**Background**

Film converters buy plastic film in wide parent rolls and sell it in narrow ones. They need a duplex slitting rewinder, which cuts the film into strips and winds neighbouring strips on two separate shafts. It comes with a stand for unloading the finished rolls. Today two people and a crane change the rolls.

**Goals**

- Take parent rolls 1,300 mm wide, as the film plants supply them, 500 to 750 mm in diameter and up to 550 kg.
- Let one operator pick the parent roll up from the floor and take off the finished rolls, without a crane.
- Wind rolls up to 450 mm in diameter, with up to 120 kg on one shaft, in strips down to 40 mm wide.
- Run at 350 m/min, with up to 200 N of tension across the web.
- Wind all strips equally tight, although the film's thickness varies by 2% across its width.
- Follow a film edge that wanders by 50 mm either way, and carry off the edge trim.
- Leave the finished rolls at least 700 mm clear of the machine, so that a truck can reach them.

**Constraints**

- Card cores have a 3 inch bore (76.2 mm, worn ones 77 mm) and are 90 mm outside.
- The machine passes a doorway 2.2 m high. The floor is concrete and may be drilled.
- Supply: 380 V three-phase, at most 16 kW; compressed air at 6 bar.
- Dry indoor factory, two shifts a day.
- Emergency stops within reach at front and rear. Opening a service door takes the torque off the drives.
- 40 machines a year, at a works cost of about 60,000 euros.
- The maker is a machine builder with plate, sheet-metal and machining shops. It cannot grind rubber or balance rollers, and it assembles by hand.

## Design

**Getting 120 kg off a shaft without a crane**

The unloading decides the layout. A shaft held at both ends would have to be lifted out with its rolls. I hold each shaft at the right only, so the rolls can slide off to the left, through the side plate, onto an arm.

The shafts stand one above the other, at 565 and 1,235 mm. Side by side they would need two unloading posts; stacked, one post carries both arms. The 670 mm between them leaves room for a 600 mm opening round each roll. The feeding and cutting rollers go behind the shafts. The feed rollers with their cylinders reach from 1,130 to 1,675 mm, so they are 545 mm tall. Above the upper opening, which ends at 1,535 mm, they would bring the machine to 2,380 mm with its 300 mm hood. That fails the doorway. Behind, the total is 1,990 mm.

The shaft body is 60 mm 42CrMo4, with three grooves. The worst moment comes in unloading, when the film slides out along the free shaft. With all 120 kg at the tip, 1.49 m from the root, and about 50 kg of its own, that is at most 2.1 kNm. The grooved section has I of about 490,000 mm⁴, so the stress stays under 130 MPa. The 50 mm spindle that holds the shaft has it worse: at its front bearing about 2.3 kNm / 12,200 mm³ = 190 MPa, still well under yield for 42CrMo4 (550 MPa in tempered 120 mm bar). Strength is easy, but speed is not. On an empty 90 mm core, 350 m/min is 1,240 rpm, and I run the shaft 5% faster, at 1,300. I estimate the first critical speed at 730 rpm with a free tip and about 3,100 with a held one. So a cradle swings up under a bearing sleeve at each tip, and a switch on its cylinder must report it closed before the drives start. An eccentric stop sets the cradle's height, so air pressure doesn't.

The stand has a 90 mm post and two arms of 60 x 8 mm S355 tube. The post stands 1,075 mm from the housing, so 450 mm rolls on an arm swung forward clear it by 850 mm. A whole load at the very end gives 1,200 N x 1,400 mm / 15,070 mm³ = 111 MPa. Each arm ends in a flared fork, which swings over a 25 mm pilot on the shaft's tip. Nothing else would stop rolls sliding off a free arm's end, so a 12 mm pin drops into a hole in its top, 72 mm behind the fork's end, and stands 30 mm proud. It leaves 1,310 mm of arm for the rolls, and waits in a hole in the hub while they are pushed on. A full shaft sags about 8 mm when its cradle drops, so the arm should be swung in first. Two full arms would tip the stand: with the rolls at their outer ends, 2 x 1,180 N x 0.8 m beyond the jack screws is 1.9 kNm, against about 0.9 kNm from its own 250 kg. It must be anchored.

**Strips of unequal thickness**

A strip 2% thicker ends about 4 mm larger on a 450 mm roll. Cores locked to one shaft would then pull it round about 1% faster than its neighbours. So each shaft carries 52 slip rings at 25 mm pitch. Air hoses in the grooves press felt strips against the ring bores, and the air pressure sets the torque at which every ring slips.

Three 5 mm balls on flats grip the core from each ring. They stand 76.3 mm across at rest, yield to 74.8, and wedge in bores up to 77.2. A 40 mm core always covers a row of balls. The rings are case-hardened 16MnCr5, ground on both faces: 52 x 24.95 mm leaves 2.6 mm of play in the 1,300 mm gap.

With three equal strips, one shaft takes two of them, or 133 N, and uneven strips can put nearly all 200 N on one. At 225 mm radius that is 45 Nm. A 4 kW motor gives 26 Nm at 1,450 rpm. Through 30:40 pulleys that would be 35 Nm, or 155 N on a full roll, so the pulleys have 24 and 48 teeth and give 52 Nm. A 3 kW motor would give only 40 Nm there. Three 5.5 kW motors would break the 16 kW limit. On an empty core the winding motors must run at about 2,600 rpm, above their rated speed, but the torque needed is then small: 200 N x 0.045 m / 2 = 4.5 Nm.

**Feeding and cutting**

A driven 120 mm steel roller with a rubber roller pressed on it sets the line speed. Its drive has the same pulleys as the winding shafts, so 350 m/min takes 2 x 350 / (π x 0.12 m) = 1,860 rpm of its motor. That is above the rated speed, but 200 N takes only 6 Nm there. A finger bar closes the intake to 5 mm from both rollers.

Driven shear knives cut well, but each pair needs its own side setting. For thin film, razor blades 0.3 mm thick are enough and serve the cost. Each dips into a 2 mm groove in a ring on the lower roller. Holders and rings are 20 mm wide, so 40 mm strips fit. One handwheel turns the keyed bar that carries the holders, and so sets every blade's depth. Pipes and a blower carry the trim to a bin.

The guide rollers are 90 mm aluminium tubes under 3 mm of rubber. They share their turned ends and 6205 bearings with the knife and rubber feed rollers, 14 ends a machine. Since we can't grind rubber, it is moulded in a seamless sleeve centred on the tube's ground seats.

**Picking up the parent roll**

A shaft through the parent roll would need a crane. Instead two toothed chucks enter the core from the sides. Their arms ride on rails on a beam, which two hydraulic cylinders tilt. The chucks come down to 223 mm, low enough for a 500 mm roll lying on the floor. A 550 kg roll hangs 660 mm from the pivot and the cylinders pull at 330 mm, so each takes 5,400 N, or 21 bar on a 63 mm bore with a 25 mm rod, before the weight of the beam and arms. Ball screw axes press the chucks in, then move both arms one way to follow the film's edge.

A fourth 4 kW drive for the unwind would pass 16 kW. A magnetic powder brake does the job: 200 N x 0.375 m = 75 Nm, from a 100 Nm brake. It turns 200 N x 5.83 m/s = 1.17 kW into heat for two shifts, so it has its own blower and is specified for 1.7 kW. Load cells at both ends of the guide roller just ahead of the feed rollers measure the tension.

**Making and assembling 40 a year**

Patterns for cast frames don't pay at this number. The side plates are flame-cut 50 mm S235, thick enough for blind M16 threads and long press seats. Bearing seats and screw holes are machined, never burnt. Four flanged tubes tie the plates. Covers are 2 mm sheet, laser cut, folded and welded. One closes the electrical cabinet's underside, which would otherwise be open 35 mm above the floor. Housings, hubs and shafts are turned from bar, with stock diameters where possible. Motors, bearings, cylinders, axes, brake and controls are catalogue parts.

The right plate is built first, then the ties, the feed, lay-on and knife groups, and the left plate. The knife and guide rollers follow. Spindle bearings are pressed into their bare housings, and the spindle through them against an anvil on the rear inner ring, so no pressing force crosses the balls. Shafts, cradles, drives, unwind and covers come next, and the stand is set to the shafts last.

**Check against the brief**

- Parent roll: met for size at the chucks. The roller faces are 1,300 mm, with no margin beside a full web, so they must be lengthened at each end by the edge control's error, once known; the chucks open to 1,358 mm, and even 800 mm rolls clear the arms' saddles. Holding 550 kg is to be tested.
- One operator, no crane: met by layout, to be tested in use.
- 450 mm rolls: met; the lay-on rollers lift clear of 515 mm. 120 kg: to be tested, at the stresses above.
- 40 mm strips: met in width. Seven holders cut six strips; more strips need more holders.
- Speed: 350 m/min by the drives, with the feed motor at 1,860 rpm and the winding motors at up to 2,600; running at it is to be tested.
- Tension: met at the brake, and by the sum at the winding shafts. Each can pull 52 Nm / 0.225 m = 231 N on a full roll, which leaves 13% for losses when uneven strips put all 200 N on one shaft. The felts' slip torque at 6 bar must be shown to reach 45 Nm. The chuck teeth's grip in card is to be tested.
- Equal tightness: missed unless the strips are multiples of 25 mm: a 40 mm core covers one row of balls or two, at twice the torque. Each width needs rings whose pitch divides it, here 20 mm. That ring has still to be drawn, with 11 mm of land in place of 16, and its slip torque worked out; the winding is to be tested.
- Edge: met in travel, 75 mm either way against 50, with a full-width roll; the control is to be tested. Trim removal: to be tested.
- Clear space: met, 850 mm against 700, with the arms swung out 100 degrees.
- Cores: met in size, to 77.2 mm; larger ones are not gripped. In a worn 77 mm core the balls bite only 0.1 mm deep; their hold must be calculated, and larger balls fitted if it is too weak.
- Height: met, 1,990 of 2,200 mm. Power: 14.5 kW by the motors' rated output; the draw with losses is to be tested. At 85% efficiency it would be 17 kW, so the controller must hold the three inverters to a draw of 10 kW together. The blower and the pump add 2.65 kW and the controls 0.25, which makes 12.9 kW. The 3.1 kW left covers a worse efficiency and more for the controls, of which the arm servos and cabinet fan alone take 0.24 kW. The film needs only 200 N x 5.83 m/s = 1.17 kW.
- Stops and door switches: fitted at front and rear and on both doors; function to be tested.
- Cost: not costed; parts and hours must be summed against 60,000 euros before release. Plate frames, razor blades, shared roller parts and the brake serve it.
- Two shifts: the brake is cooled for them; bearing life must be calculated, and felt wear tested.

**Bare blades, uneven winding and air among the electrics**

Seven changes are still open and not in the model that follows: shields for the blades, rings for strips that aren't multiples of 25 mm, a box for the air valves, a crowned feed roller, a self-closing arm latch, a finger bar at the upper lay-on roller and longer roller faces. All seven hold up its release.

The rollers are unbalanced, and the rubber's run-out rests on the mould. Limits for both at 350 m/min must be set, and rollers outside them balanced or covered elsewhere. The feed rollers aren't crowned, so they press harder at the edges: by estimate 1.9 N/mm there against 0.2 in the middle at 1.6 bar. The mould must shape a crown, once its height is calculated. A free arm hangs about 1 mm low through its bush's play (0.08 mm over 140 mm, at 1.5 m), and more by its sag, until the collar is set and the fork finds the pilot. Its pin keeps the rolls on only if the operator drops it in before swinging the arm out, so a sprung latch must take its place. The upper lay-on roller draws in on the operator's side, and its arms must carry a finger bar. The blades are bare. Each holder needs a sprung shield over the edge outside its groove. How it folds back as the blade dips, without touching the film, has still to be worked out. The air valves share the electrical cabinet, and need a box of their own. Its place, and the way out for its 35 hoses, have still to be worked out.

design.py (build123d, millimetres) builds the pieces and their assembly, and ends with product, the parts list, where each made piece names the folder of its shop programs. Its other words: bodies: what moves as one, the first standing still; joins: how the copies of a body hold; joints: a tree, each at 0 in the pose drawn; stops: copies that meet at the end of a range; loops: pins that close a linkage; couples: gears, screws, belts and cables; springs: their two ends; cables: drawn only; order: each copy with the way it comes from, and how far; show: about six seconds of the product at work; stands: false if it is held, hung or bolted down; mounted: what a wall, door or bench holds; carries: the load of its use; yearly: how many are made in a year; spec: the ratings, loads, sizes and flows of such a product. Part 1 of 4:

FILE: design.py
"""Duplex slitter rewinder for 1300 mm film, with its unloading stand."""
from collections import namedtuple
from math import acos, asin, atan2, cos, degrees, dist, radians, sin, tan

from build123d import *


# Places on the side plates are (y, z); x = 0 is the middle of the web, y = 0 the rewind shafts.
SIDES = (-1, 1)
BASED = (Align.CENTER, Align.CENTER, Align.MIN)
PITCH = {4: 0.7, 6: 1, 8: 1.25, 10: 1.5, 12: 1.75, 16: 2, 20: 2.5}  # ISO metric coarse
CLEAR = {6: 6.6, 8: 9, 10: 11, 12: 13.5}
PLAY = 0.3  # end play of what swings


def plus(a, b):
    return a[0] + b[0], a[1] + b[1]


def minus(a, b):
    return a[0] - b[0], a[1] - b[1]


def polar(radius, angle, centre=(0, 0)):
    return plus(centre, (radius * cos(radians(angle)), radius * sin(radians(angle))))


def heading(a, b):
    return degrees(atan2(b[1] - a[1], b[0] - a[0]))


def bolts(pcd, count, centre=(0, 0), turn=0):
    return [polar(pcd / 2, turn + (k + 0.5) * 360 / count, centre) for k in range(count)]


# Frame
INNER, PLATE_T = 750, 50
OUTER = INNER + PLATE_T
FRONT, LEFT_FRONT, BROW, REAR, TOP, CORNER_R = -115, 150, 110, 1140, 1690, 80
SHAFT_Z = (1235, 565)
OPENING_R, OPENING_Y = 300, 20
FOOT_X, FOOT_W, FOOT_T, FOOT_REAR = 775, 250, 30, 1920
FOOT_FRONT = {-1: 100, 1: -165}
JACK_EDGE, JACK_L, ANCHOR_HOLE, FOOT_ANCHOR = 25, 70, 14, 1580  # the unwind stands between an M12 floor anchor, set on site, and the last jacks
TIES = [(y, z) for z in (1605, 140) for y in (260, 1060)]
TIE_D, TIE_WALL, TIE_FLANGE_D, TIE_FLANGE_T, TIE_PCD, TIE_SOCKET, TIE_SINK = 80, 5, 145, 16, 115, 10, 8
CABLE_HOLE, CABLE_HOLE_D, HOSE_HOLE_D, HOSE_TIE = (705, 245), 80, 20, TIES[2]  # the hoses cross inside this tie

# Rollers: ball bearings in both ends, on dead axles
Bearing = namedtuple("Bearing", "bore outside width")
Roller = namedtuple("Roller", "tube cover bearing spacer lip")
B6004, B6205, B6010 = Bearing(20, 42, 12), Bearing(25, 52, 15), Bearing(50, 80, 16)
SEAT_TIGHT, END_GAP = 0.015, 0.04  # outer rings that turn sit tight; the ends are bonded
BIG, SMALL = Roller(90, 96, B6205, 32, 15), Roller(60, 70, B6004, 27, 5)
FACE, ROLLER_WALL, END_SPIGOT, TUBE_SEAT, END_RELIEF, ROLLER_PLAY = 1300, 5, 25, 27, 0.5, 0.25
FIT_D, FIT_DEEP, FIT_THREAD = 16, 11, 32  # fitted screws in reamed holes locate the axles and dowel the plates
GUIDES = [(405, 1060), (280, 955), (330, 825), (1050, 980), (760, 1000)]
CELL_D, CELL_LEAD = 80, plus(GUIDES[-1], (0, -70))  # the last one runs on load cells that measure the web's tension
SENSOR_BAR, SENSOR_REACH, WEB_SLOPE = (929, 903), 90, 15  # the edge sensor straddles the web between those two
DRAW, DRAW_D, DRAW_WALL, JOURNAL_D, PLUG_L = (830, 1190), 120, 10, 55, 22
PLUG_X = FACE / 2 + BIG.lip - TUBE_SEAT
NIP = plus(DRAW, (0, (DRAW_D + BIG.cover) / 2))
FINGER_BAR, FINGER_T, FINGER_H = plus(DRAW, (59, 83)), 12, 90  # shuts the nip's intake to 5 mm from both rollers
FINGER_SCREWS = [plus(NIP, (59, s * 13)) for s in SIDES]

# Swinging arms, all on shafts of one size
PIVOT_D, BUSH_D, BOSS_R, EYE_R, ARM_T, ARM_X = 40, 60, 40, 20, 20, 700
STAND_OUT = INNER - ARM_X - ARM_T / 2 - PLAY
ROLL_D, CORE_BORE, SLIT, STRIPS = 280, 76.2, 75, 6  # 3 inch cores
LAYON = polar((ROLL_D + SMALL.cover) / 2, 75)  # these seven are measured from a rewind shaft
LAYON_PIVOT, LAYON_PIN, LAYON_FOOT = (365, 137), (423, 93), (295, -181)
TIP_PIVOT, TIP_PIN, TIP_FOOT = (350, -75), (490, -130), (495, 343)
TIP_X = -OUTER - (INNER - ARM_X)
TIP_T = 19.5  # ground, so that it swings freely under its screw's head and in the clevis
STUB_D, STUB_TIGHT, STUB_THREAD = 32, 0.04, 26  # the bosses at pivot and foot are pressed into the plate
TIP_STOP_D, TIP_STOP_L, TIP_STOP_BORE, TIP_THROW = 40, 60, 16.2, 2  # an eccentric stop sets the closed cradle level
TIP_WAY = heading(TIP_PIVOT, TIP_PIN) - 80
TIP_STOP = polar(EYE_R + TIP_STOP_D / 2, TIP_WAY, TIP_PIN)
TIP_STOP_SCREW = polar(TIP_THROW, TIP_WAY + 90, TIP_STOP)
LAYON_NOSE = polar(8, 30)  # the arm's eye is set back from the axle, to pass the spindle's head over an empty core
NIP_PIVOT, NIP_PIN, NIP_FOOT = plus(NIP, (170, 0)), plus(NIP, (0, 62)), plus(NIP, (0, 357))

# Slitting: razor blades in grooved rings
KNIFE_ROLLER, KNIFE_BAR = (520, 1200), (620, 1400)
KNIFE_RING_D, KNIFE_RING_W, GROOVE_W, GROOVE_DEEP = 110, 20, 2, 6
CUTS = [(k - STRIPS / 2) * SLIT for k in range(STRIPS + 1)]
KNIFE_RINGS = [-520 + k * (KNIFE_RING_W + 1) for k in range(10)] + CUTS  # ten spares are parked on the left
BLADE_L, BLADE_W, BLADE_T, BLADE_HOLES, BLADE_TILT = 43, 22, 0.3, 26, 35  # three-hole slitter blade
BLADE = plus(KNIFE_ROLLER, (3, 72))
BLADE_SCREWS = [polar(s * BLADE_HOLES / 2, BLADE_TILT, BLADE) for s in SIDES]
BAR_KEY_W, BAR_KEY_H, BAR_KEY_L, BAR_KEY_DEEP = 12, 8, 1320, 5  # DIN 6885 section; keeps the depth of a loosened holder
KEYWAY_W, KEYWAY_TOP = BAR_KEY_W + 0.05, PIVOT_D / 2 + 3.3
TRIM_BAR, TRIM_D, TRIM_WALL, TRIM_L, TRIM_TOP, TRIM_X = (580, 990), 40, 2, 200, 1130, 230  # pipes suck the edge trim off the knife roller
TRIM_REACH, TRIM_BLOCK = TRIM_BAR[0] - KNIFE_ROLLER[0], (120, 40, 60)
BARS = [SENSOR_BAR, TRIM_BAR]
ROD_X, ROD_Z, ROD_D, ROD_FRONT, ROD_THREAD = 722, 1535, 20, -215, 85
BLOCKS, BLOCK_T, BLOCK_BOLTS, BLOCK_FOOT = (160, 520), 20, 76, 12
NUT_W, NUT_L, NUT_TRAVEL, LEVER_L, PIN_SLOT = 40, 60, 24, 40, (14, 12.2)
NUT_X, ROD_L = INNER - PLAY - NUT_L, KNIFE_BAR[0] - NUT_W / 2 + ROD_THREAD - ROD_FRONT

# Rewind shafts and their spindles
RINGS, RING_W, RING_D, RING_NECK, RING_LAND, RING_START, RING_PLAY = 52, 25, 75, 70, 16, -675, 0.05  # both faces are ground within 0.01
RING_END, NECK_W = RING_START + RINGS * RING_W, RING_W - RING_LAND
BALL_D, RAMP_R, RAMPS, POCKET_W, POCKET_MOUTH = 5, 32.4, (0, 120, 240), 5.2, 4.4  # balls on flats: 74.8 across in the middle, and 77.2 at the lips
CAGE_REST, CAGE_HANDS = 11.7, (1, -1)  # a spring holds the balls this far up their flats, 76.3 across; the shafts wind opposite ways
BALL_R, WINDOW_ANGLE = (RAMP_R + BALL_D / 2) / cos(radians(CAGE_REST)), 60 - CAGE_REST
SPRING_D, SPRING_WIRE, SPRING_L, SPRING_FREE, SPRING_R, SPRING_Z, WINDOW_H, WINDOW_CORNER = 3, 0.25, 12, 14, 34.5, 3.4, 3.2, 1.5
BODY_D, BODY_START, SLOT_W, SLOT_FLOOR, HOSE_T, STRIP_T, AIR_D = 60, -760, 16, 20, 4, 6, 8
FEED_X, FEED_D, RING_BORE = 600, 6, BODY_D + 0.1
CAP_L, SLEEVE_D, SLEEVE_L, SLEEVE_X, PILOT_L, CAP_SCREW_X = 115, 66, 65, -795, 25, -735
CAP_LEAD, CAP_SINK, PILOT_X = 17, 12, SLEEVE_X - SLEEVE_L - PILOT_L
CLIP_D, CLIP_T, CLIP_GROOVE, CLIP_SLOT, CLIP_PLAY = 30, 1.2, 23.9, 1.3, 0.2  # circlip DIN 471 25 x 1.2 and its groove
CLIP_X = SLEEVE_X - SLEEVE_L - CLIP_PLAY - CLIP_T
TIP_SPACER_L = SLEEVE_L - 2 * B6205.width
HEAD_X, HEAD_D, HEAD_T, HEAD_PCD, HEAD_SINK, REGISTER = 680, 120, 20, 96, 11, 5
HOUSING_X, HOUSING_END, HOUSING_D, HOUSING_PCD, HOUSING_T, BARREL_D = 706, 900, 180, 150, 20, 90
HOUSING_SEAT = B6010.outside - 0.02  # M6
CLAMP_HOLES = [(s * HOUSING_PCD / 2, 0) for s in SIDES]  # hold a plate down while the housing's seat is bored
UNION_D, UNION_PITCH, UNION_L, NUT_PITCH, NUT_SEAT, SPINDLE_PLAY = 16, 1.5, 16, 1.5, 18, 0.1
DRIVE_D, DRIVE_END, KEY_W, KEY_H, KEY_L, KEY_DEEP = 35, 965, 10, 8, 36, 5  # DIN 6885 key
TAIL_L, SHOULDER_D = DRIVE_END - HOUSING_END - NUT_SEAT, 57

# Drives and switchgear
PULLEY_X, PULLEY_W, BELT_W, BELT_T, BELT_CENTRES = 941, 38, 30, 4, 415
LARGE_PULLEY, SMALL_PULLEY, MOTOR_SHAFT = 120.9, 59.7, 28  # 8M, 48 and 24 teeth
MOTOR_PCD, MOTOR_SPIGOT = 165, 130  # IEC 112 motor with a C200 face
SLED_T, SLED_FRONT, SLED_BACK, SLED_W, SLACKEN, TAKE_UP = 12, -120, 140, 230, 25, 5  # motor plates, measured from the motor along its belt
SLED_SCREWS = [(u * 100, v * 96) for u in SIDES for v in SIDES]
LUG, LUG_W, LUG_L, LUG_AXIS = (-160, 95), 20, 30, 7
DRIVEN = [(0, SHAFT_Z[0]), (0, SHAFT_Z[1]), DRAW]
BELT_ANGLES, MOTOR_TURNS = (15, -10, -90), (15, -10, 0)
MOTORS = [polar(BELT_CENTRES, a, p) for p, a in zip(DRIVEN, BELT_ANGLES)]
PILLAR_D, PILLAR_L, DECK_T = 30, 160, 10
PILLARS = [(40, 1035), (110, 955), (310, 1130), (125, 450), (220, 410), (355, 635), (1040, 400), (1040, 1420)]
DECK_X = OUTER + PILLAR_L + DECK_T
MOTOR_X = DECK_X + SLED_T
Unit = namedtuple("Unit", "wide high deep places")
INVERTER = Unit(130, 240, 170, [(630, 330), (780, 330), (930, 330)])
CONTROLLER, VALVES = Unit(260, 100, 90, [(760, 1400)]), Unit(200, 100, 90, [(280, 820)])
STARTER = Unit(45, 170, 100, [(1030, 760), (980, 760)])  # the blower's and the pump's
UNITS = (INVERTER, CONTROLLER, VALVES, STARTER)
POWER_PACK, BLOWER, BIN = (1400, 1850), (1300, 1450), (1300, 2250)  # (x, y) on the floor behind the cabinet
DUCT_D, OUTLET, BIN_D, BIN_H, BIN_INLET = 100, (-20, 120, 450), 400, 700, 50  # the outlet's mouth is measured from the blower
DECK_HOLE, DECK_HOLE_D, EARTH = (280, 700), 90, (1040, 280)
UNIT_SCREWS = [(y, z + s * (u.high / 2 + 10)) for u in UNITS for y, z in u.places for s in SIDES]
FLANGE_UNIT_PCD, FLANGE_UNIT_T = 184, 20  # UCF211

# Unwind
STAND_X, STAND_T, STAND_FRONT, STAND_REAR = 850, 40, 1630, 1865
STAND_NOTCH, STAND_NOTCH_D = (STAND_REAR + 20, 145), 90  # the lowered beam's corner and its weld swing into it
LIFT_PIVOT, LIFT_PIN, LIFT_FOOT = (1820, 260), (2150, 540), (2150, 990)
CRANK_X, CRANK_T = STAND_X + STAND_T + 0.5, 25
BEAM, BEAM_W, BEAM_H, BEAM_WALL, BEAM_SKIM, SKIM_L, VENT_D = (1960, 320), 100, 300, 12, 3, 1750, 30
RAIL_Y, RAIL_GAP, RAIL_L, RAIL_H, RAIL_PITCH = BEAM[0] + BEAM_W / 2 - BEAM_SKIM, 200, 1720, 29, 80
RAIL_SCREWS = [(k + 0.5) * RAIL_PITCH for k in range(-11, 11)]
BEAM_CLAMPS = [(u * (CRANK_X - 8), v * RAIL_GAP / 2) for u in SIDES for v in SIDES]  # hold the beam down while it is milled
CARRIAGE_H, CARRIAGE_HOLES = 48, [(u * 31, v * 41) for u in SIDES for v in SIDES]  # size 35 flanged block
CARRIAGES = (0, -130)  # two blocks a rail, measured outward from the saddle's slider
SADDLE_IN, SADDLE_OUT, SADDLE_T, SADDLE_NOTCH, ARM_OFFSET = -180, 85, 20, 70, 50
SLIDER_L, SLIDER_IN, SLIDER_OUT = 70, 195, 791  # a screw drive moves each saddle: both inward to chuck a roll, both one way to guide the web
SLIDER_HOLES, DRIVE_HOLES = [(s * 20, 0) for s in SIDES], [(x, s * 38) for x in (130, 480, 830) for s in SIDES]
SADDLE_HOLES = [(x + u, v + s * RAIL_GAP / 2) for s in SIDES for x in CARRIAGES for u, v in CARRIAGE_HOLES] + SLIDER_HOLES
CONE_D, CONE_L, SPIGOT_D, SPIGOT_L, CHUCK_LEAD = 86, 30, 75, 30, 12
TEETH, TOOTH_T, FLUTE_D, FLUTE_R, RELIEF_R = 6, 1, 16, 41, 45.6  # a deep flute on each side leaves a thin tooth; the rest of the cone is relieved below the core's bore
FLUTE_ANGLE, RELIEF_STEP = degrees(asin((TOOTH_T + FLUTE_D) / 2 / FLUTE_R)), 5
FLUTES = [polar(FLUTE_R, k * 360 / TEETH + s * FLUTE_ANGLE) for k in range(TEETH) for s in SIDES]
RELIEFS = [p for k in (-1, 0, 1) for p in bolts(2 * RELIEF_R, TEETH, turn=k * RELIEF_STEP)]
UNWIND, PARENT_D, PARENT_W, WEB_T, BRAKE_PCD = (2480, 620), 600, 470, 25, 230
CHUCK_L = HEAD_T + CONE_L * (CONE_D - CORE_BORE) / (CONE_D - SPIGOT_D) - 1  # to where the core meets the teeth
WEB_X = PARENT_W / 2 + CHUCK_L + INNER - HEAD_X
SADDLE_X = WEB_X - ARM_OFFSET
BRAKE_BLOWER_D, BRAKE_BLOWER_AT = 160, (175, -100)  # radius and angle: on top, where it passes the lift's guard
GUARD_Y, GUARD_Z, GUARD_L, GUARD_H, GUARD_TAIL, GUARD_DEEP, GUARD_LIP = 1985, 890, 365, 356, 196, 80, 45
GUARD_SCREWS = [(GUARD_Y - 30, GUARD_Z + s * 60) for s in SIDES]

# Cylinders: square size, stroke, foot to barrel, barrel to pin when drawn in, foot bore, pin, width of the arm
Ram = namedtuple("Ram", "size stroke neck reach eye pin arm")
SHORT_RAM, LONG_RAM, OIL_RAM = Ram(64, 50, 30, 108, 20, 12, ARM_T), Ram(94, 125, 30, 108, 20, 12, ARM_T), Ram(80, 220, 50, 90, 25, 20, CRANK_T)
RAM_CAP = 30
END_SWITCH, END_SWITCH_T = 195, 8  # from the foot: it senses the piston of a closed tip support, and the drives start only then

# Covers
SHEET, SKIRT, LEFT_X, RIGHT_X, LINER_X = 2, 35, -1280, 1480, -885
LEFT_BACK = [(1100, TOP), (1100, 1165), (990, 970), (990, SKIRT)]
SOFFIT = SHAFT_Z[0] + OPENING_R
OPENING_ANGLE = degrees(acos((LEFT_FRONT + SHEET - OPENING_Y) / OPENING_R))
OPENING_HALF = OPENING_R * sin(radians(OPENING_ANGLE))
NOTCH = 45
HOOD_H, HOOD_REAR = 300, 220
HOOD_SCREWS = [(x, y) for x in (-1150, 1350) for y in (-50, 155)]
DOOR_Y, DOOR_Z, DOOR_W, DOOR_H, DOOR_GAP, DOOR_LIP = 400, 880, 490, 1500, 3, 14
HINGE_GAP, HINGE_OUT, DOOR_SWING, HANDLE_Y, HANDLE_Z, HANDLE_L = 1260, 6, 110, 465, 100, 110
CLEAT, CLEAT_T, CLEAT_L, CLEAT_HOLE = 40, 4, 60, 24
CLEATS = {-1: [((400, TOP - SHEET), -90), ((940, TOP - SHEET), -90), ((LEFT_BACK[3][0] - SHEET, 400), 180), ((LEFT_FRONT + SHEET, 120), 0)],
          1: [((100, TOP - SHEET), -90), ((940, TOP - SHEET), -90), ((REAR - SHEET, 400), 180), ((FRONT + SHEET, 250), 0)]}
GLANDS, MAIN_SWITCH_AT = [(1380 - k * 100, 200) for k in range(5)], (1010, 1300)  # mains, air, power pack, unwind and blower
REAR_STOPS = [(-880, LEFT_BACK[0][0], 1300), (880, REAR, 1300)]  # emergency stops within reach of the nip
LOCK_Y, LOCK_DEEP, WALL_EARTH, DOOR_EARTH = DOOR_W - 45, CLEAT + SHEET + 0.2, (960, 400), (60, -480)  # on the cabinet
LOCK_FLATS, LOCK_HEAD, CAM_T, CAM_SQUARE = 20, 6, 4, 8  # quarter-turn lock, for the usual 22.5 hole with flats of 20.2
VENTS, FAN_W, FAN_T = [(140, 400), (140, 1450)], 225, 60  # a fan blows in through the lower vents
FAN_SCREWS = [(u * (FAN_W / 2 - 8), v * (FAN_W / 2 - 8)) for u in SIDES for v in SIDES]

# Control panel; places are (x, z) from its middle
PANEL_X, PANEL_Z, PANEL_W, PANEL_H, PANEL_T = 1155, 1080, 410, 990, 3
PANEL_SCREWS = [(s * (PANEL_W / 2 - 12), (k - 1.5) * 322) for s in SIDES for k in range(4)]
SCREEN_Z, SCREEN_W, SCREEN_H = 378, 200, 140
SCREEN_SCREWS = [(u * (SCREEN_W / 2 - 6), v * (SCREEN_H / 2 - 6)) for u in SIDES for v in SIDES]
BUTTON_D, GAUGE_D, REGULATOR_D, DEVICE_PLAY, DEVICE_L = 22, 52, 30, 0.5, 45  # threads of the panel devices, in 22.5 and 30.5 holes
BUTTONS = [((column - 1.5) * 78, 238 - row * 69) for row in range(4) for column in range(4)]
GAUGES = [(k * 117, z) for z in (-50, -222) for k in (-1, 0, 1)] + [(-117, -400), (39, -400)]
PRECISION = [(x, z) for z in (-138, -310) for x in (-117, 0)]
REGULATORS = [(117, -138), (117, -310), (117, -400), (-39, -400)]

# Unloading stand
POST_X, POST_D, POST_PLAY, POST_TOP, BASE_W, BASE_T = -2355, 90, 0.08, 1495, 790, 25
POST_FLANGE_D, POST_FLANGE_T, POST_PCD, POST_FOOT = 195, 25, 160, BASE_T + 10
HUB_D, HUB_H, HUB_BORE, HUB_FLAT, HUB_THREAD, THRUST_T = 170, 140, 100, 72, 19, 10
COLLAR_H, COLLAR_SLIT, COLLAR_SCREW, COLLAR_SEAT, COLLAR_THREAD, COLLAR_TURN = 45, 3, 64, 25, 34, -45
ARM_SWING, STOP_R, STOP_D, STOP_HEAD, RECESS_D = 100, 72, 8, 13, 160  # a screw head under the hub meets a pin in the collar
STOP_SCREW = polar(STOP_R, COLLAR_TURN + 180 + ARM_SWING + degrees((STOP_D + STOP_HEAD) / 2 / STOP_R))
SWING_D, SWING_WALL, SWING_FLANGE_D, SWING_FLANGE_T, SWING_PCD = 60, 8, 115, 18, 90
NOSE_X, NOSE_SPIGOT, NOSE_TIP, NOSE_TAPER, FORK_W, FORK_LAND, FORK_FLARE = -1010, 40, 54, 50, B6205.bore + 0.5, 5, 20
NOSE_L = SLEEVE_X - SLEEVE_L - 3 - NOSE_X
LATCH_D, LATCH_L, LATCH_DEEP, LATCH_X, LATCH_REST = 12, 80, 50, -935, (0, -67.5)  # a pin in the nose keeps the rolls on a free arm; it waits in the hub
BASE_JACKS = [(u * (BASE_W / 2 - JACK_EDGE), v * (BASE_W / 2 - JACK_EDGE)) for u in SIDES for v in SIDES]
BASE_ANCHORS = [(u * 320, v * 320) for u in SIDES for v in SIDES]  # holes for M12 floor anchors, which are set on site

def shafts(place):
    """A place measured from a rewind shaft, for the upper and the lower one."""
    return [plus(place, (0, z)) for z in SHAFT_Z]


PIVOTS = [*shafts(LAYON_PIVOT), NIP_PIVOT, KNIFE_BAR]
RAM_FEET, RAM_PINS = [*shafts(LAYON_FOOT), NIP_FOOT], [*shafts(LAYON_PIN), NIP_PIN]
HOSE_HOLES = [polar(45, heading(foot, pin), foot) for foot, pin in zip(RAM_FEET, RAM_PINS)]  # behind the cylinders
AXLES = [*GUIDES, KNIFE_ROLLER, *BARS]


def on(x, place, way=1, turn=0):
    """At x and (y, z), with the piece's z along x (way 1) or against it (way -1), turned about x."""
    return Pos(x, *place) * Rot(turn, 0, 0) * Plane.YZ.location * Rot(90 - 90 * way, 0, 0)


def facing(point, normal):
    return Plane(point, z_dir=normal).location


def radial(radius, angle, z):
    """On a round face, pointing outward."""
    return Rot(0, 0, angle) * Pos(radius, 0, z) * Rot(0, 90, 0)


def level(z, places, way=1):
    return [Pos(*p, z) * Rot(90 - 90 * way, 0, 0) for p in places]


def drill(d, depth, places):
    with Locations(*places):
        Hole(d / 2, depth)


def tap(d, depth, places):
    """Blind threads, drilled three pitches deeper."""
    with Locations(*places):
        CounterBoreHole(round(d - PITCH[d] + 0.001, 1) / 2, d / 2, depth, depth + 3 * PITCH[d])

def section(outside, inside=(), edge=0.5):
    """Half section of a round piece from (diameter, length) steps along z, its corners chamfered; a third size ends a cone."""
    def stair(steps):
        z, points = 0, []
        for d, length, *cone in steps:
            points += [(d / 2, z), ((cone or [d])[0] / 2, z + length)]
            z += length
        return list(dict.fromkeys(points))
    points = stair(outside) + stair(inside or [(0, sum(step[1] for step in outside))])[::-1]
    corners = [b for a, b, c in zip(points[-1:] + points, points, points[1:] + points) if b[0] and 45 < (heading(b, c) - heading(a, b)) % 360 < 135]
    with BuildSketch(Plane.XZ) as half:
        Polygon(*points, align=None)
        if edge:
            chamfer([v for v in half.vertices() if any(dist((v.X, v.Y), c) < 0.01 for c in corners)], edge)
    return half.sketch


def fitted(places):
    """Seats for the shoulder and thread of a fitted screw."""
    drill(FIT_D, FIT_DEEP, places)
    tap(12, FIT_THREAD, places)
    with Locations(*[place * Pos(0, 0, -FIT_DEEP) for place in places]):
        CounterSinkHole(6, FIT_D / 2, 2, 118)


def link(a, ra, b, rb):
    """Two eyes joined by their tangents."""
    way, spread = heading(a, b), degrees(acos((ra - rb) / dist(a, b)))
    Polygon(polar(ra, way - spread, a), polar(rb, way - spread, b), polar(rb, way + spread, b), polar(ra, way + spread, a), align=None)
    for centre, radius in ((a, ra), (b, rb)):
        with Locations(centre):
            Circle(radius)


def span(a, b, mode=Mode.ADD):
    """A rectangle between two corners."""
    with Locations(((a[0] + b[0]) / 2, (a[1] + b[1]) / 2)):
        return Rectangle(abs(b[0] - a[0]), abs(b[1] - a[1]), mode=mode)


def pierce(d, places):
    with Locations(*places):
        Circle(d / 2, mode=Mode.SUBTRACT)


def folded(points, radii, side):
    """Section of a folded sheet from the corners of one face and their radii; the metal lies on the given side."""
    with BuildSketch() as sketch:
        with BuildLine():
            FilletPolyline(*points, radius=radii)
            offset(amount=SHEET, side=side)
        make_face()
    return sketch.sketch


def make_round(outside, inside=(), edge=0):
    with BuildPart() as piece:
        revolve(section(outside, inside, edge), Axis.Z)
    return piece.part


def make_length(d, length, wall=None):
    """Bar or tube, centred on its origin."""
    with BuildPart() as piece:
        with BuildSketch():
            Circle(d / 2)
            if wall:
                Circle(d / 2 - wall, mode=Mode.SUBTRACT)
        extrude(amount=length / 2, both=True)
    return piece.part


# ---- Frame

def foot_screws(side):
    return [(side * FOOT_X, y) for y in (FOOT_FRONT[side] + 110, 480, 800, 1090)]


def stand_screws():
    return [STAND_FRONT + 35, STAND_REAR - 35]


def jacks(side):
    return [(side * FOOT_X + s * (FOOT_W / 2 - JACK_EDGE), y) for y in (FOOT_FRONT[side] + JACK_EDGE, FOOT_ANCHOR, FOOT_REAR - JACK_EDGE) for s in SIDES]


def make_foot(side):
    with BuildPart() as foot:
        with BuildSketch() as outline:
            span((side * FOOT_X - FOOT_W / 2, FOOT_FRONT[side]), (side * FOOT_X + FOOT_W / 2, FOOT_REAR))
            fillet(outline.vertices(), 15)
        extrude(amount=FOOT_T)
        drill(16, FOOT_T, level(FOOT_T, jacks(side)))
        drill(ANCHOR_HOLE, FOOT_T, level(FOOT_T, [(side * FOOT_X, FOOT_ANCHOR)]))
        with Locations(*level(0, foot_screws(side) + [(side * (STAND_X + STAND_T / 2), y) for y in stand_screws()], -1)):
            CounterSinkHole(CLEAR[12] / 2, 14, FOOT_T, 90)
    return foot.part


def make_side_plate(side):
    """Drawn in (y, z), from its left face."""
    inner, outer = (0, PLATE_T)[::side]
    with BuildPart() as plate:
        with BuildSketch() as outline:
            span((FRONT if side > 0 else BROW, FOOT_T), (REAR, TOP))
            fillet(outline.vertices().sort_by_distance((REAR, TOP, 0))[0], CORNER_R)
            pierce(CABLE_HOLE_D, [DRAW])
            if side > 0:
                pierce(CABLE_HOLE_D, [CABLE_HOLE])
            else:
                span((0, 0), (LEFT_FRONT, SHAFT_Z[0]), Mode.SUBTRACT)
                pierce(2 * OPENING_R, shafts((OPENING_Y, 0)))
        extrude(amount=PLATE_T)
        drill(BUSH_D, PLATE_T, level(PLATE_T, PIVOTS))
        drill(DRIVE_D + 5, PLATE_T, level(PLATE_T, [HOSE_TIE]))
        drill(HOSE_HOLE_D, PLATE_T, level(PLATE_T, [*HOSE_HOLES, CELL_LEAD]))
        drill(FIT_D, PLATE_T, level(PLATE_T, AXLES))
        tap(10, 22, level(inner, [p for tie in TIES for p in bolts(TIE_PCD, 6, tie)], -side))
        tap(16, 26, level(inner, RAM_FEET, -side))
        tap(16, 28, level(outer, bolts(FLANGE_UNIT_PCD, 4, DRAW), side))
        tap(8, 16, level(outer, [polar(CLEAT_HOLE, a, p) for p, a in CLEATS[side]], side))
        tap(12, 24, [facing((y, FOOT_T, PLATE_T / 2), (0, -1, 0)) for _, y in foot_screws(side)])
        if side > 0:
            drill(BARREL_D, PLATE_T, level(PLATE_T, shafts((0, 0))))
            drill(CLEAR[12], PLATE_T, level(PLATE_T, PILLARS))
            tap(6, 15, level(outer, [EARTH]))
            drill(CLEAR[6], PLATE_T, level(PLATE_T, [p for hole in CLAMP_HOLES for p in shafts(hole)]))
            tap(12, 24, level(inner, [p for shaft in shafts((0, 0)) for p in bolts(HOUSING_PCD, 4, shaft)], -side))
            tap(8, 16, level(inner, [(y, ROD_Z + s * BLOCK_BOLTS / 2) for y in BLOCKS for s in SIDES], -side))
        else:
            drill(STUB_D, PLATE_T, level(PLATE_T, shafts(TIP_PIVOT) + shafts(TIP_FOOT)))
            tap(16, 26, level(outer, shafts(TIP_STOP_SCREW), side))
    return plate.part


def make_tie_tube():
    return make_length(TIE_D, 2 * (INNER - TIE_FLANGE_T + TIE_SOCKET), TIE_WALL)


def make_tie_flange():
    with BuildPart() as flange:
        revolve(section([(TIE_FLANGE_D, TIE_FLANGE_T)], [(TIE_D - 2 * TIE_WALL, TIE_FLANGE_T - TIE_SOCKET), (TIE_D + 0.4, TIE_SOCKET)]), Axis.Z)
        with Locations(*level(TIE_FLANGE_T, bolts(TIE_PCD, 6))):
            CounterBoreHole(CLEAR[10] / 2, 9, TIE_SINK, TIE_FLANGE_T)
    return flange.part


# ---- Rollers

def make_tube(d, length, wall):
    """Trued outside and at both seats, where the wall has this thickness."""
    seat = (d - 2 * wall, TUBE_SEAT)
    return make_round([(d, length)], [seat, (seat[0] - 1, length - 2 * TUBE_SEAT), seat])


def make_roller_tube(roller):
    return make_tube(roller.tube, FACE, ROLLER_WALL)


def make_roller_cover(roller):
    """Vulcanised onto its tube in a seamless sleeve, true to the tube's seats, where a coverer would grind it."""
    return make_round([(roller.cover, FACE)], [(roller.tube, FACE)])


def make_roller_end(roller):
    """Smaller than the tube: only the rubber bears in a nip, and knife rings slide off over it."""
    bearing, spigot = roller.bearing, roller.tube - 2 * ROLLER_WALL - END_GAP
    return make_round([(roller.tube - END_RELIEF, roller.lip), (spigot, END_SPIGOT)],
                      [(bearing.outside - SEAT_TIGHT, bearing.width), (bearing.outside - 6, roller.lip + END_SPIGOT - bearing.width)], 0.5)


def make_spacer(roller, reach):
    """Locates the bearing's inner ring, with end play, from the plate or arm at x = reach."""
    length = reach - FACE / 2 - roller.lip - ROLLER_PLAY
    return make_round([(roller.spacer, length)], [(roller.bearing.bore + 1, length)])


def make_guide_axle():
    with BuildPart() as axle:
        Cylinder(BIG.bearing.bore / 2, 2 * INNER)
        fitted([facing((0, 0, s * INNER), (0, 0, s)) for s in SIDES])
    return axle.part


def make_arm_axle(roller):
    return make_length(roller.bearing.bore, 2 * ARM_X + ARM_T)


def keyway(z, floor=DRIVE_D / 2 - KEY_DEEP, length=KEY_L, width=KEY_W):
    """The seat of a key, on the +y side of a shaft."""
    with BuildSketch(Plane((0, floor, z), x_dir=(0, 0, 1), z_dir=(0, 1, 0))) as seat:
        SlotOverall(length, width)
    return seat.sketch


def make_journal(end, *tail):
    """One piece with the plug that is welded into the tube, so that no weld lies on the bending journal."""
    return make_round([(DRAW_D - 2 * DRAW_WALL - END_GAP, PLUG_L), (JOURNAL_D, end - PLUG_X - PLUG_L), *tail], edge=1)


def make_draw_stub():
    return make_journal(OUTER + 60)


def make_draw_shaft():
    with BuildPart() as shaft:
        add(make_journal(DRIVE_END - TAIL_L, (DRIVE_D, TAIL_L)))
        extrude(keyway(PULLEY_X - PLUG_X), KEY_H, mode=Mode.SUBTRACT)
    return shaft.part


def make_draw_tube():
    return make_tube(DRAW_D, FACE + 2 * BIG.lip, DRAW_WALL)


def make_finger_bar():
    with BuildPart() as bar:
        Box(FINGER_T, FINGER_H, 2 * ARM_FACE)
        tap(6, 18, [p for s in SIDES for p in level(s * ARM_FACE, [minus(screw, FINGER_BAR) for screw in FINGER_SCREWS], s)])
    return bar.part


# ---- Swinging arms

def make_pivot_shaft():
    return make_length(PIVOT_D - 0.05, 2 * OUTER)


def make_pivot_bush():
    return make_round([(BUSH_D + 10, STAND_OUT), (BUSH_D + 0.08, PLATE_T)], [(PIVOT_D + 0.2, STAND_OUT + PLATE_T)], 1)


def make_pivot_spacer():
    return make_round([(40, STAND_OUT)], [(SHORT_RAM.eye + 0.2, STAND_OUT)], 1)


def make_pivot_boss():
    """Holds a pivot screw's shoulder right up to the eye, so that its stub, and not the screw's neck, takes the moment."""
    with BuildPart() as boss:
        revolve(section([(40, STAND_OUT), (STUB_D + STUB_TIGHT, PLATE_T)], [(LONG_RAM.eye, STAND_OUT), (0, PLATE_T)]), Axis.Z)
        tap(16, STUB_THREAD, level(STAND_OUT, [(0, 0)], -1))
    return boss.part


def make_roller_arm(pivot, axle, pin, roller, elbow, screw_angle, nose=(0, 0), holes=()):
    """Carries a roller's axle; the cylinder's eye branches off at the elbow."""
    axle, pin, elbow, bore = minus(axle, pivot), minus(pin, pivot), minus(elbow, pivot), roller.bearing.bore
    with BuildPart() as arm:
        with BuildSketch():
            link((0, 0), BOSS_R, plus(axle, nose), bore / 2 + 15)
            link(elbow, bore / 2 + 15, pin, EYE_R)
            for d, place in ((PIVOT_D, (0, 0)), (bore, axle), (SHORT_RAM.pin, pin), *((CLEAR[6], minus(hole, pivot)) for hole in holes)):
                pierce(d, [place])
        extrude(amount=ARM_T)
        drill(10, BOSS_R - 15, [radial(BOSS_R, 60, ARM_T / 2)])
        drill(6, 25, [Pos(*axle) * radial(bore / 2 + 20, screw_angle, ARM_T / 2)])
    return arm.part


def make_layon_arm():
    return make_roller_arm(LAYON_PIVOT, LAYON, LAYON_PIN, SMALL, LAYON_PIVOT, 90, LAYON_NOSE)


def make_nip_arm():
    return make_roller_arm(NIP_PIVOT, NIP, NIP_PIN, BIG, NIP, 180, holes=FINGER_SCREWS)


def make_tip_support():
    """A cradle under the shaft's tip sleeve, drawn from its pivot."""
    cradle, pin = minus((0, 0), TIP_PIVOT), minus(TIP_PIN, TIP_PIVOT)
    way = heading(cradle, (0, 0))
    with BuildPart() as support:
        with BuildSketch():
            with Locations(Pos(*cradle) * Rot(0, 0, way)):
                Circle(SLEEVE_D / 2 + 22)
                Rectangle(2 * SLEEVE_D, SLEEVE_D, align=(Align.CENTER, Align.MIN), mode=Mode.SUBTRACT)
            link((0, 0), 35, polar(33, way - 90, cradle), 22)
            link((0, 0), 35, pin, EYE_R)
            for d, place in ((SLEEVE_D + 0.1, cradle), (LONG_RAM.eye, (0, 0)), (LONG_RAM.pin, pin)):
                pierce(d, [place])
        extrude(amount=TIP_T)
    return support.part


def make_support_stop():
    with BuildPart() as stop:
        Cylinder(TIP_STOP_D / 2, TIP_STOP_L, align=BASED)
        drill(TIP_STOP_BORE, TIP_STOP_L, level(TIP_STOP_L, [(TIP_THROW, 0)]))
    return stop.part


# ---- Slitting

def make_knife_ring():
    land = (KNIFE_RING_W - GROOVE_W) / 2
    with BuildPart() as ring:
        revolve(section([(KNIFE_RING_D, land), (KNIFE_RING_D - 2 * GROOVE_DEEP, GROOVE_W), (KNIFE_RING_D, land)], [(BIG.tube + 0.1, KNIFE_RING_W)], 0), Axis.Z)
        drill(4, 15, [radial(KNIFE_RING_D / 2, 0, land / 2)])
    return ring.part


def bar_keyway():
    return keyway(0, PIVOT_D / 2 - BAR_KEY_DEEP, BAR_KEY_L, BAR_KEY_W)


def make_knife_bar():
    with BuildPart() as bar:
        add(make_pivot_shaft())
        extrude(bar_keyway(), BAR_KEY_H, mode=Mode.SUBTRACT)
    return bar.part


def make_blade_holder(keyed=True):
    front, back = (minus(p, KNIFE_BAR) for p in BLADE_SCREWS)
    with BuildPart() as holder:
        with BuildSketch():
            link((0, 0), BOSS_R, back, 11)
            link(back, 11, front, 7)
            pierce(PIVOT_D, [(0, 0)])
            if keyed:
                Rectangle(KEYWAY_TOP, KEYWAY_W, align=(Align.MIN, Align.CENTER), mode=Mode.SUBTRACT)
        extrude(amount=ARM_T)
        drill(10, BOSS_R - 15, [radial(BOSS_R, 90, ARM_T / 2)])
        tap(4, 10, level(0, [front, back], -1))
    return holder.part


def make_knife_lever():
    pin = (0, ROD_Z - KNIFE_BAR[1])
    with BuildPart() as lever:
        with BuildSketch():
            link((0, 0), BOSS_R, plus(pin, (0, 5)), 24)
            pierce(PIVOT_D, [(0, 0)])
            with Locations(pin):
                SlotCenterToCenter(*PIN_SLOT, rotation=90, mode=Mode.SUBTRACT)
        extrude(amount=ARM_T)
        drill(10, BOSS_R - 15, [radial(BOSS_R, 0, ARM_T / 2)])
    return lever.part


def make_knife_nut():
    with BuildPart() as nut:
        Box(NUT_W, NUT_W, NUT_L, align=BASED)
        drill(16, NUT_W, [radial(NUT_W / 2, 0, ROD_X - NUT_X)])
        tap(10, 16.5, level(0, [(0, 0)], -1))
    return nut.part


def make_setting_rod():
    return make_round([(ROD_D - 0.05, ROD_L - ROD_THREAD), (16, ROD_THREAD)], edge=1)


def make_rod_block():
    """Drawn about the rod, with its foot toward -x."""
    height = INNER - ROD_X
    with BuildPart() as block:
        with BuildSketch():
            Circle(22)
            span((-height, -22), (0, 22))
            span((-height, -BLOCK_BOLTS / 2 - 12), (BLOCK_FOOT - height, BLOCK_BOLTS / 2 + 12))
            pierce(ROD_D, [(0, 0)])
        extrude(amount=BLOCK_T)
        drill(CLEAR[8], BLOCK_FOOT, [Pos(0, s * BLOCK_BOLTS / 2) * radial(BLOCK_FOOT - height, 0, BLOCK_T / 2) for s in SIDES])
        drill(10, 16, [radial(22, 0, BLOCK_T / 2)])
    return block.part


def make_trim_pipe():
    return make_length(TRIM_D, TRIM_L, TRIM_WALL)


def make_trim_block():
    """Drawn about the middle between its bar and its pipe; it slides to the web's edge."""
    with BuildPart() as block:
        Box(*TRIM_BLOCK)
        drill(BIG.bearing.bore + 0.1, TRIM_BLOCK[2], level(TRIM_BLOCK[2] / 2, [(TRIM_REACH / 2, 0)]))
        drill(TRIM_D + 0.1, TRIM_BLOCK[1], [facing((-TRIM_REACH / 2, TRIM_BLOCK[1] / 2, 0), (0, 1, 0))])
        drill(10, 25, [radial(TRIM_BLOCK[0] / 2, 0, 0)])
    return block.part


# ---- Rewind

def make_housing():
    length = HOUSING_END - HOUSING_X
    with BuildPart() as housing:
        revolve(section([(HEAD_D, INNER - HOUSING_T - HOUSING_X), (HOUSING_D, HOUSING_T), (BARREL_D - 0.05, HOUSING_END - INNER)],
                        [(HOUSING_SEAT, B6010.width), (72, length - 2 * B6010.width - SPINDLE_PLAY), (HOUSING_SEAT, B6010.width + SPINDLE_PLAY)]), Axis.Z)
        drill(CLEAR[12], HOUSING_T, level(INNER - HOUSING_X, bolts(HOUSING_PCD, 4)))
    return housing.part


def make_spindle():
    """Hollow for the air: an O-ring seals the head, and the rotary union screws into the tail."""
    length = DRIVE_END - HEAD_X
    with BuildPart() as spindle:
        revolve(section([(HEAD_D, HEAD_T), (58, HOUSING_X - HEAD_X - HEAD_T), (B6010.bore, HOUSING_END + NUT_SEAT - HOUSING_X), (DRIVE_D, TAIL_L)],
                        [(BODY_D + 0.05, REGISTER), (21.5, 1.6), (UNION_D - UNION_PITCH, length - REGISTER - 1.6 - UNION_L), (UNION_D, UNION_L)], 0.3), Axis.Z)
        drill(10, HEAD_T, level(HEAD_T, bolts(HEAD_PCD, 4)))
        extrude(keyway(PULLEY_X - HEAD_X), KEY_H, mode=Mode.SUBTRACT)
    return spindle.part


def make_bearing_sleeve():
    """The spindle's nut clamps both inner rings through it."""
    length = HOUSING_END - HOUSING_X - 2 * B6010.width
    return make_round([(SHOULDER_D, length)], [(B6010.bore + 1, length)])


def make_shaft_body():
    """Three slots for air hoses and friction strips, fed from the root end; z is the machine's x."""
    with BuildPart() as body:
        with BuildSketch(Plane.XY.offset(BODY_START)):
            Circle(BODY_D / 2)
        extrude(amount=HEAD_X + REGISTER - BODY_START)
        floors = [radial(SLOT_FLOOR, a, (RING_START + RING_END) / 2) for a in (0, 120, 240)]
        with BuildSketch(*map(Plane, floors)):
            SlotCenterToCenter(RING_END - RING_START, SLOT_W)
        extrude(amount=BODY_D / 2, mode=Mode.SUBTRACT)
        drill(AIR_D, HEAD_X + REGISTER - FEED_X + 10, level(HEAD_X + REGISTER, [(0, 0)]))
        drill(FEED_D, SLOT_FLOOR - 2, [radial(SLOT_FLOOR, a, FEED_X) for a in (0, 120, 240)])
        tap(10, 22, level(BODY_START, [(0, 0)], -1))
    return body.part


def make_friction_strip():
    """Felt, squeezed between hose and rings."""
    with BuildPart() as strip:
        Box(RING_END - RING_START, SLOT_W - 0.2, STRIP_T, align=BASED)
    return strip.part

def make_slip_ring():
    """The core rolls its balls on up the flats until they wedge; a backward twist frees them. The cage's spring lies opposite a flat."""
    with BuildPart() as ring:
        revolve(section([(RING_D, RING_LAND), (RING_NECK, NECK_W - RING_PLAY)], [(RING_BORE, RING_W - RING_PLAY)], 0), Axis.Z)
        with BuildSketch(Plane.XY.offset(RING_LAND)):
            with PolarLocations(RAMP_R, len(RAMPS)):
                Rectangle(BALL_D, RING_D / 2, align=(Align.MIN, Align.CENTER))
        extrude(amount=NECK_W, mode=Mode.SUBTRACT)
        with BuildSketch(Plane(radial(SPRING_R - WINDOW_H / 2, 180, RING_W))):
            RectangleRounded(2 * NECK_W, SPRING_L, WINDOW_CORNER)
        extrude(amount=WINDOW_H, mode=Mode.SUBTRACT)
    return ring.part

def make_ball_cage():
    """Keeps the three balls in step; they snap in past the lips of its pockets. It has a spring window for each way of winding."""
    width, rim = NECK_W - 0.2, RING_D / 2
    flank = [(RAMP_R, POCKET_W / 2), (rim - 0.8, POCKET_W / 2), (rim - 0.2, POCKET_MOUTH / 2), (rim + 1, POCKET_MOUTH / 2)]
    with BuildPart() as cage:
        revolve(section([(RING_D, width, RING_D - 0.2)], [(RING_NECK + 0.8, width, RING_NECK + 0.6)], 0), Axis.Z)
        with BuildSketch():
            with PolarLocations(0, len(RAMPS)):
                Polygon(*[(x, -y) for x, y in flank], *flank[::-1], align=None)
            with PolarLocations(SPRING_R, 2, -WINDOW_ANGLE, 2 * WINDOW_ANGLE, endpoint=True):
                Rectangle(WINDOW_H, SPRING_L)
        extrude(amount=POCKET_W, mode=Mode.SUBTRACT)
    return cage.part


def make_cage_spring():
    """Lies half in the ring and half in the cage, and is squeezed when the cage turns either way."""
    return make_round([(SPRING_D, SPRING_L)], [(SPRING_D - 2 * SPRING_WIRE, SPRING_L)])


def head_holes(z):
    """For the screws into a spindle's head, sunk so that the lay-on roller passes."""
    with Locations(*level(z, bolts(HEAD_PCD, 4))):
        CounterBoreHole(CLEAR[10] / 2, 9, HEAD_SINK, HEAD_T)


def make_shaft_flange():
    """Shrunk on the shaft body."""
    with BuildPart() as flange:
        revolve(section([(HEAD_D, HEAD_T), (RING_D, HEAD_X - HEAD_T - RING_END)], [(BODY_D - 0.07, HEAD_X - RING_END)]), Axis.Z)
        head_holes(HEAD_T)
    return flange.part


def make_end_cap():
    """Closes the stack of rings and carries the tip sleeve's bearings between a shoulder and a circlip; a long screw draws it against the body's end."""
    socket = RING_START - BODY_START
    with BuildPart() as cap:
        revolve(section([(RING_NECK, NECK_W), (RING_D, CAP_L - NECK_W - CAP_LEAD), (RING_D, CAP_LEAD, SLEEVE_D), (32, RING_START - CAP_L - SLEEVE_X), (B6205.bore, SLEEVE_L + PILOT_L)],
                        [(BODY_D + 0.03, socket), (0, BODY_START - PILOT_X)]), Axis.Z)
        with BuildSketch(Plane.XZ):
            span((RING_NECK / 2, RING_W), (RING_D, RING_W + NECK_W))
            span((CLIP_GROOVE / 2, RING_START - CLIP_X - CLIP_SLOT), (RING_D, RING_START - CLIP_X))
        revolve(axis=Axis.Z, mode=Mode.SUBTRACT)
        with Locations((0, 0, RING_START - PILOT_X)):
            CounterBoreHole(CLEAR[10] / 2, 8.5, CAP_SINK, BODY_START - PILOT_X)
        drill(6, 10, [radial(RING_D / 2, 0, RING_START - CAP_SCREW_X)])
    return cap.part


def make_tip_sleeve():
    seat = B6205.outside - SEAT_TIGHT
    return make_round([(SLEEVE_D, SLEEVE_L)], [(seat, B6205.width), (B6205.outside - 6, TIP_SPACER_L - SPINDLE_PLAY), (seat, B6205.width + SPINDLE_PLAY)], 0.5)


def make_tip_spacer():
    """Lies between the inner rings, so that the end cap is pressed through both without loading their balls."""
    return make_round([(BIG.spacer, TIP_SPACER_L)], [(B6205.bore + 1, TIP_SPACER_L)])


def make_pillar():
    with BuildPart() as pillar:
        Cylinder(PILLAR_D / 2, PILLAR_L, align=BASED)
        tap(12, 25, level(PILLAR_L, [(0, 0)]) + level(0, [(0, 0)], -1))
    return pillar.part


def sled_screws():
    return [polar(dist((0, 0), p), angle + heading((0, 0), p), motor) for motor, angle in zip(MOTORS, BELT_ANGLES) for p in SLED_SCREWS]


def make_motor_deck():
    """Each belt comes out through its window."""
    with BuildPart() as deck:
        with BuildSketch(mode=Mode.PRIVATE) as windows:
            for driven, angle in zip(DRIVEN, BELT_ANGLES):
                link(driven, 72, polar(BELT_CENTRES + 60, angle, driven), 72)
        with BuildSketch() as outline:
            span((10, 170), (1080, 1500))
            fillet(outline.vertices(), 20)
            add(windows.sketch, mode=Mode.SUBTRACT)
            pierce(DECK_HOLE_D, [DECK_HOLE])
            pierce(CLEAR[12], PILLARS)
        extrude(amount=DECK_T)
        drill(6, DECK_T, level(DECK_T, [*UNIT_SCREWS, EARTH]))
        drill(10, DECK_T, level(DECK_T, sled_screws()))
    return deck.part


def make_motor_plate():
    """Slides on the deck: in, to slip the belt on, and out by its jack screw."""
    with BuildPart() as plate:
        with BuildSketch() as outline:
            span((SLED_FRONT, -SLED_W / 2), (SLED_BACK, SLED_W / 2))
            fillet(outline.vertices(), 8)
            pierce(MOTOR_SPIGOT + 0.5, [(0, 0)])
            pierce(CLEAR[10], bolts(MOTOR_PCD, 4))
            with Locations(*[plus(p, ((SLACKEN - TAKE_UP) / 2, 0)) for p in SLED_SCREWS]):
                SlotCenterToCenter(SLACKEN + TAKE_UP, CLEAR[10], mode=Mode.SUBTRACT)
        extrude(amount=SLED_T)
    return plate.part


def make_jack_lug():
    """Stands on its -y face."""
    with BuildPart() as lug:
        Box(LUG_W, LUG_W, LUG_L)
        drill(8, LUG_W, [facing((LUG_W / 2, LUG_AXIS - LUG_W / 2, 0), (1, 0, 0))])
    return lug.part


# ---- Unwind

def make_unwind_stand():
    nose_y, nose_z = LIFT_FOOT
    with BuildPart() as stand:
        with BuildSketch() as outline:
            Polygon((STAND_FRONT, FOOT_T), (STAND_REAR, FOOT_T), (STAND_REAR, 660), (nose_y - 80, nose_z - 40), (nose_y + 40, nose_z - 40),
                    (nose_y + 40, nose_z + 35), (STAND_FRONT + 120, nose_z + 35), (STAND_FRONT, 600), align=None)
            fillet(outline.vertices().filter_by(lambda v: v.Y > FOOT_T + 1), 35)
            pierce(STAND_NOTCH_D, [STAND_NOTCH])
        extrude(amount=STAND_T)
        drill(20, STAND_T, level(STAND_T, [LIFT_PIVOT, LIFT_FOOT]))
        drill(8, STAND_T, level(STAND_T, GUARD_SCREWS))
        tap(12, 24, [facing((y, FOOT_T, STAND_T / 2), (0, -1, 0)) for y in stand_screws()])
    return stand.part


def make_lift_crank():
    """End plate of the beam, with the pivot in front and the cylinder's eye behind."""
    low, high = minus(BEAM, (BEAM_W / 2 + 20, BEAM_H / 2 + 20)), plus(BEAM, (BEAM_W / 2 + 20, BEAM_H / 2 + 20))
    with BuildPart() as crank:
        with BuildSketch() as outline:
            span(low, high)
            fillet(outline.vertices(), 20)
            link(LIFT_PIVOT, 45, (BEAM[0], LIFT_PIVOT[1] + 20), 68)
            link((BEAM[0], high[1] - 80), 68, LIFT_PIN, 28)
            pierce(OIL_RAM.eye, [LIFT_PIVOT])
            pierce(OIL_RAM.pin, [LIFT_PIN])
            pierce(VENT_D, [BEAM])
        extrude(amount=CRANK_T)
    return crank.part


def make_lift_beam():
    """Its rear face is milled flat for the rails, after the cranks are welded on."""
    face = RAIL_Y - BEAM[0]
    with BuildPart() as beam:
        with BuildSketch():
            RectangleRounded(BEAM_W, BEAM_H, 2 * BEAM_WALL)
            RectangleRounded(BEAM_W - 2 * BEAM_WALL, BEAM_H - 2 * BEAM_WALL, BEAM_WALL, mode=Mode.SUBTRACT)
        extrude(amount=CRANK_X, both=True)
        with Locations((face, 0, 0)):
            Box(BEAM_SKIM, BEAM_H, SKIM_L, align=(Align.MIN, Align.CENTER, Align.CENTER), mode=Mode.SUBTRACT)
        drill(8, BEAM_WALL, [facing((face, s * RAIL_GAP / 2, x), (1, 0, 0)) for s in SIDES for x in RAIL_SCREWS])
        drill(6, BEAM_WALL, [facing((face, z, s * x), (1, 0, 0)) for s in SIDES for x, z in DRIVE_HOLES])
        drill(CLEAR[6], BEAM_W, [facing((BEAM_W / 2, z, x), (1, 0, 0)) for x, z in BEAM_CLAMPS])
        drill(10, BEAM_WALL, [facing((-BEAM_W / 2, -RAIL_GAP / 2, k * RAIL_PITCH), (-1, 0, 0)) for k in range(-10, 11)])
    return beam.part


def make_saddle():
    """Drawn about its slider, with x outward; the notch passes the drive's motor."""
    with BuildPart() as saddle:
        with BuildSketch() as outline:
            span((SADDLE_IN, -BEAM_H / 2 - 10), (SADDLE_OUT, BEAM_H / 2 + 10))
            span((SADDLE_IN, -SADDLE_NOTCH / 2), (-SADDLE_OUT, SADDLE_NOTCH / 2), Mode.SUBTRACT)
            fillet(outline.vertices(), 10)
        extrude(amount=SADDLE_T)
        drill(CLEAR[10], SADDLE_T, level(SADDLE_T, SADDLE_HOLES))
    return saddle.part


def make_unwind_arm():
    root = RAIL_Y + CARRIAGE_H + SADDLE_T
    with BuildPart() as arm:
        with BuildSketch():
            link((root, BEAM[1]), 115, UNWIND, 140)
            span((0, 0), (root, TOP), Mode.SUBTRACT)
            pierce(BARREL_D, [UNWIND])
        extrude(amount=WEB_T)
        drill(12, WEB_T, level(WEB_T, bolts(HOUSING_PCD, 4, UNWIND)))
        drill(CLEAR[6], WEB_T, level(WEB_T, [plus(UNWIND, hole) for hole in CLAMP_HOLES]))
        drill(CLEAR[12], WEB_T, level(WEB_T, bolts(BRAKE_PCD, 3, UNWIND)))
    return arm.part


def make_chuck():
    """The lands of its spigot carry the 3 inch core, and the saddle's drive presses its sloping teeth about 3 mm deep into the core's mouth."""
    with BuildPart() as chuck:
        revolve(section([(BODY_D, REGISTER), (HEAD_D, HEAD_T), (CONE_D, CONE_L, SPIGOT_D), (SPIGOT_D, SPIGOT_L), (SPIGOT_D, CHUCK_LEAD, SPIGOT_D - 10)], edge=1), Axis.Z)
        with BuildSketch(Plane.XY.offset(REGISTER + HEAD_T)):
            with Locations(*FLUTES, *RELIEFS):
                Circle(FLUTE_D / 2)
        extrude(amount=CONE_L + SPIGOT_L + CHUCK_LEAD, mode=Mode.SUBTRACT)
        head_holes(REGISTER + HEAD_T)
    return chuck.part
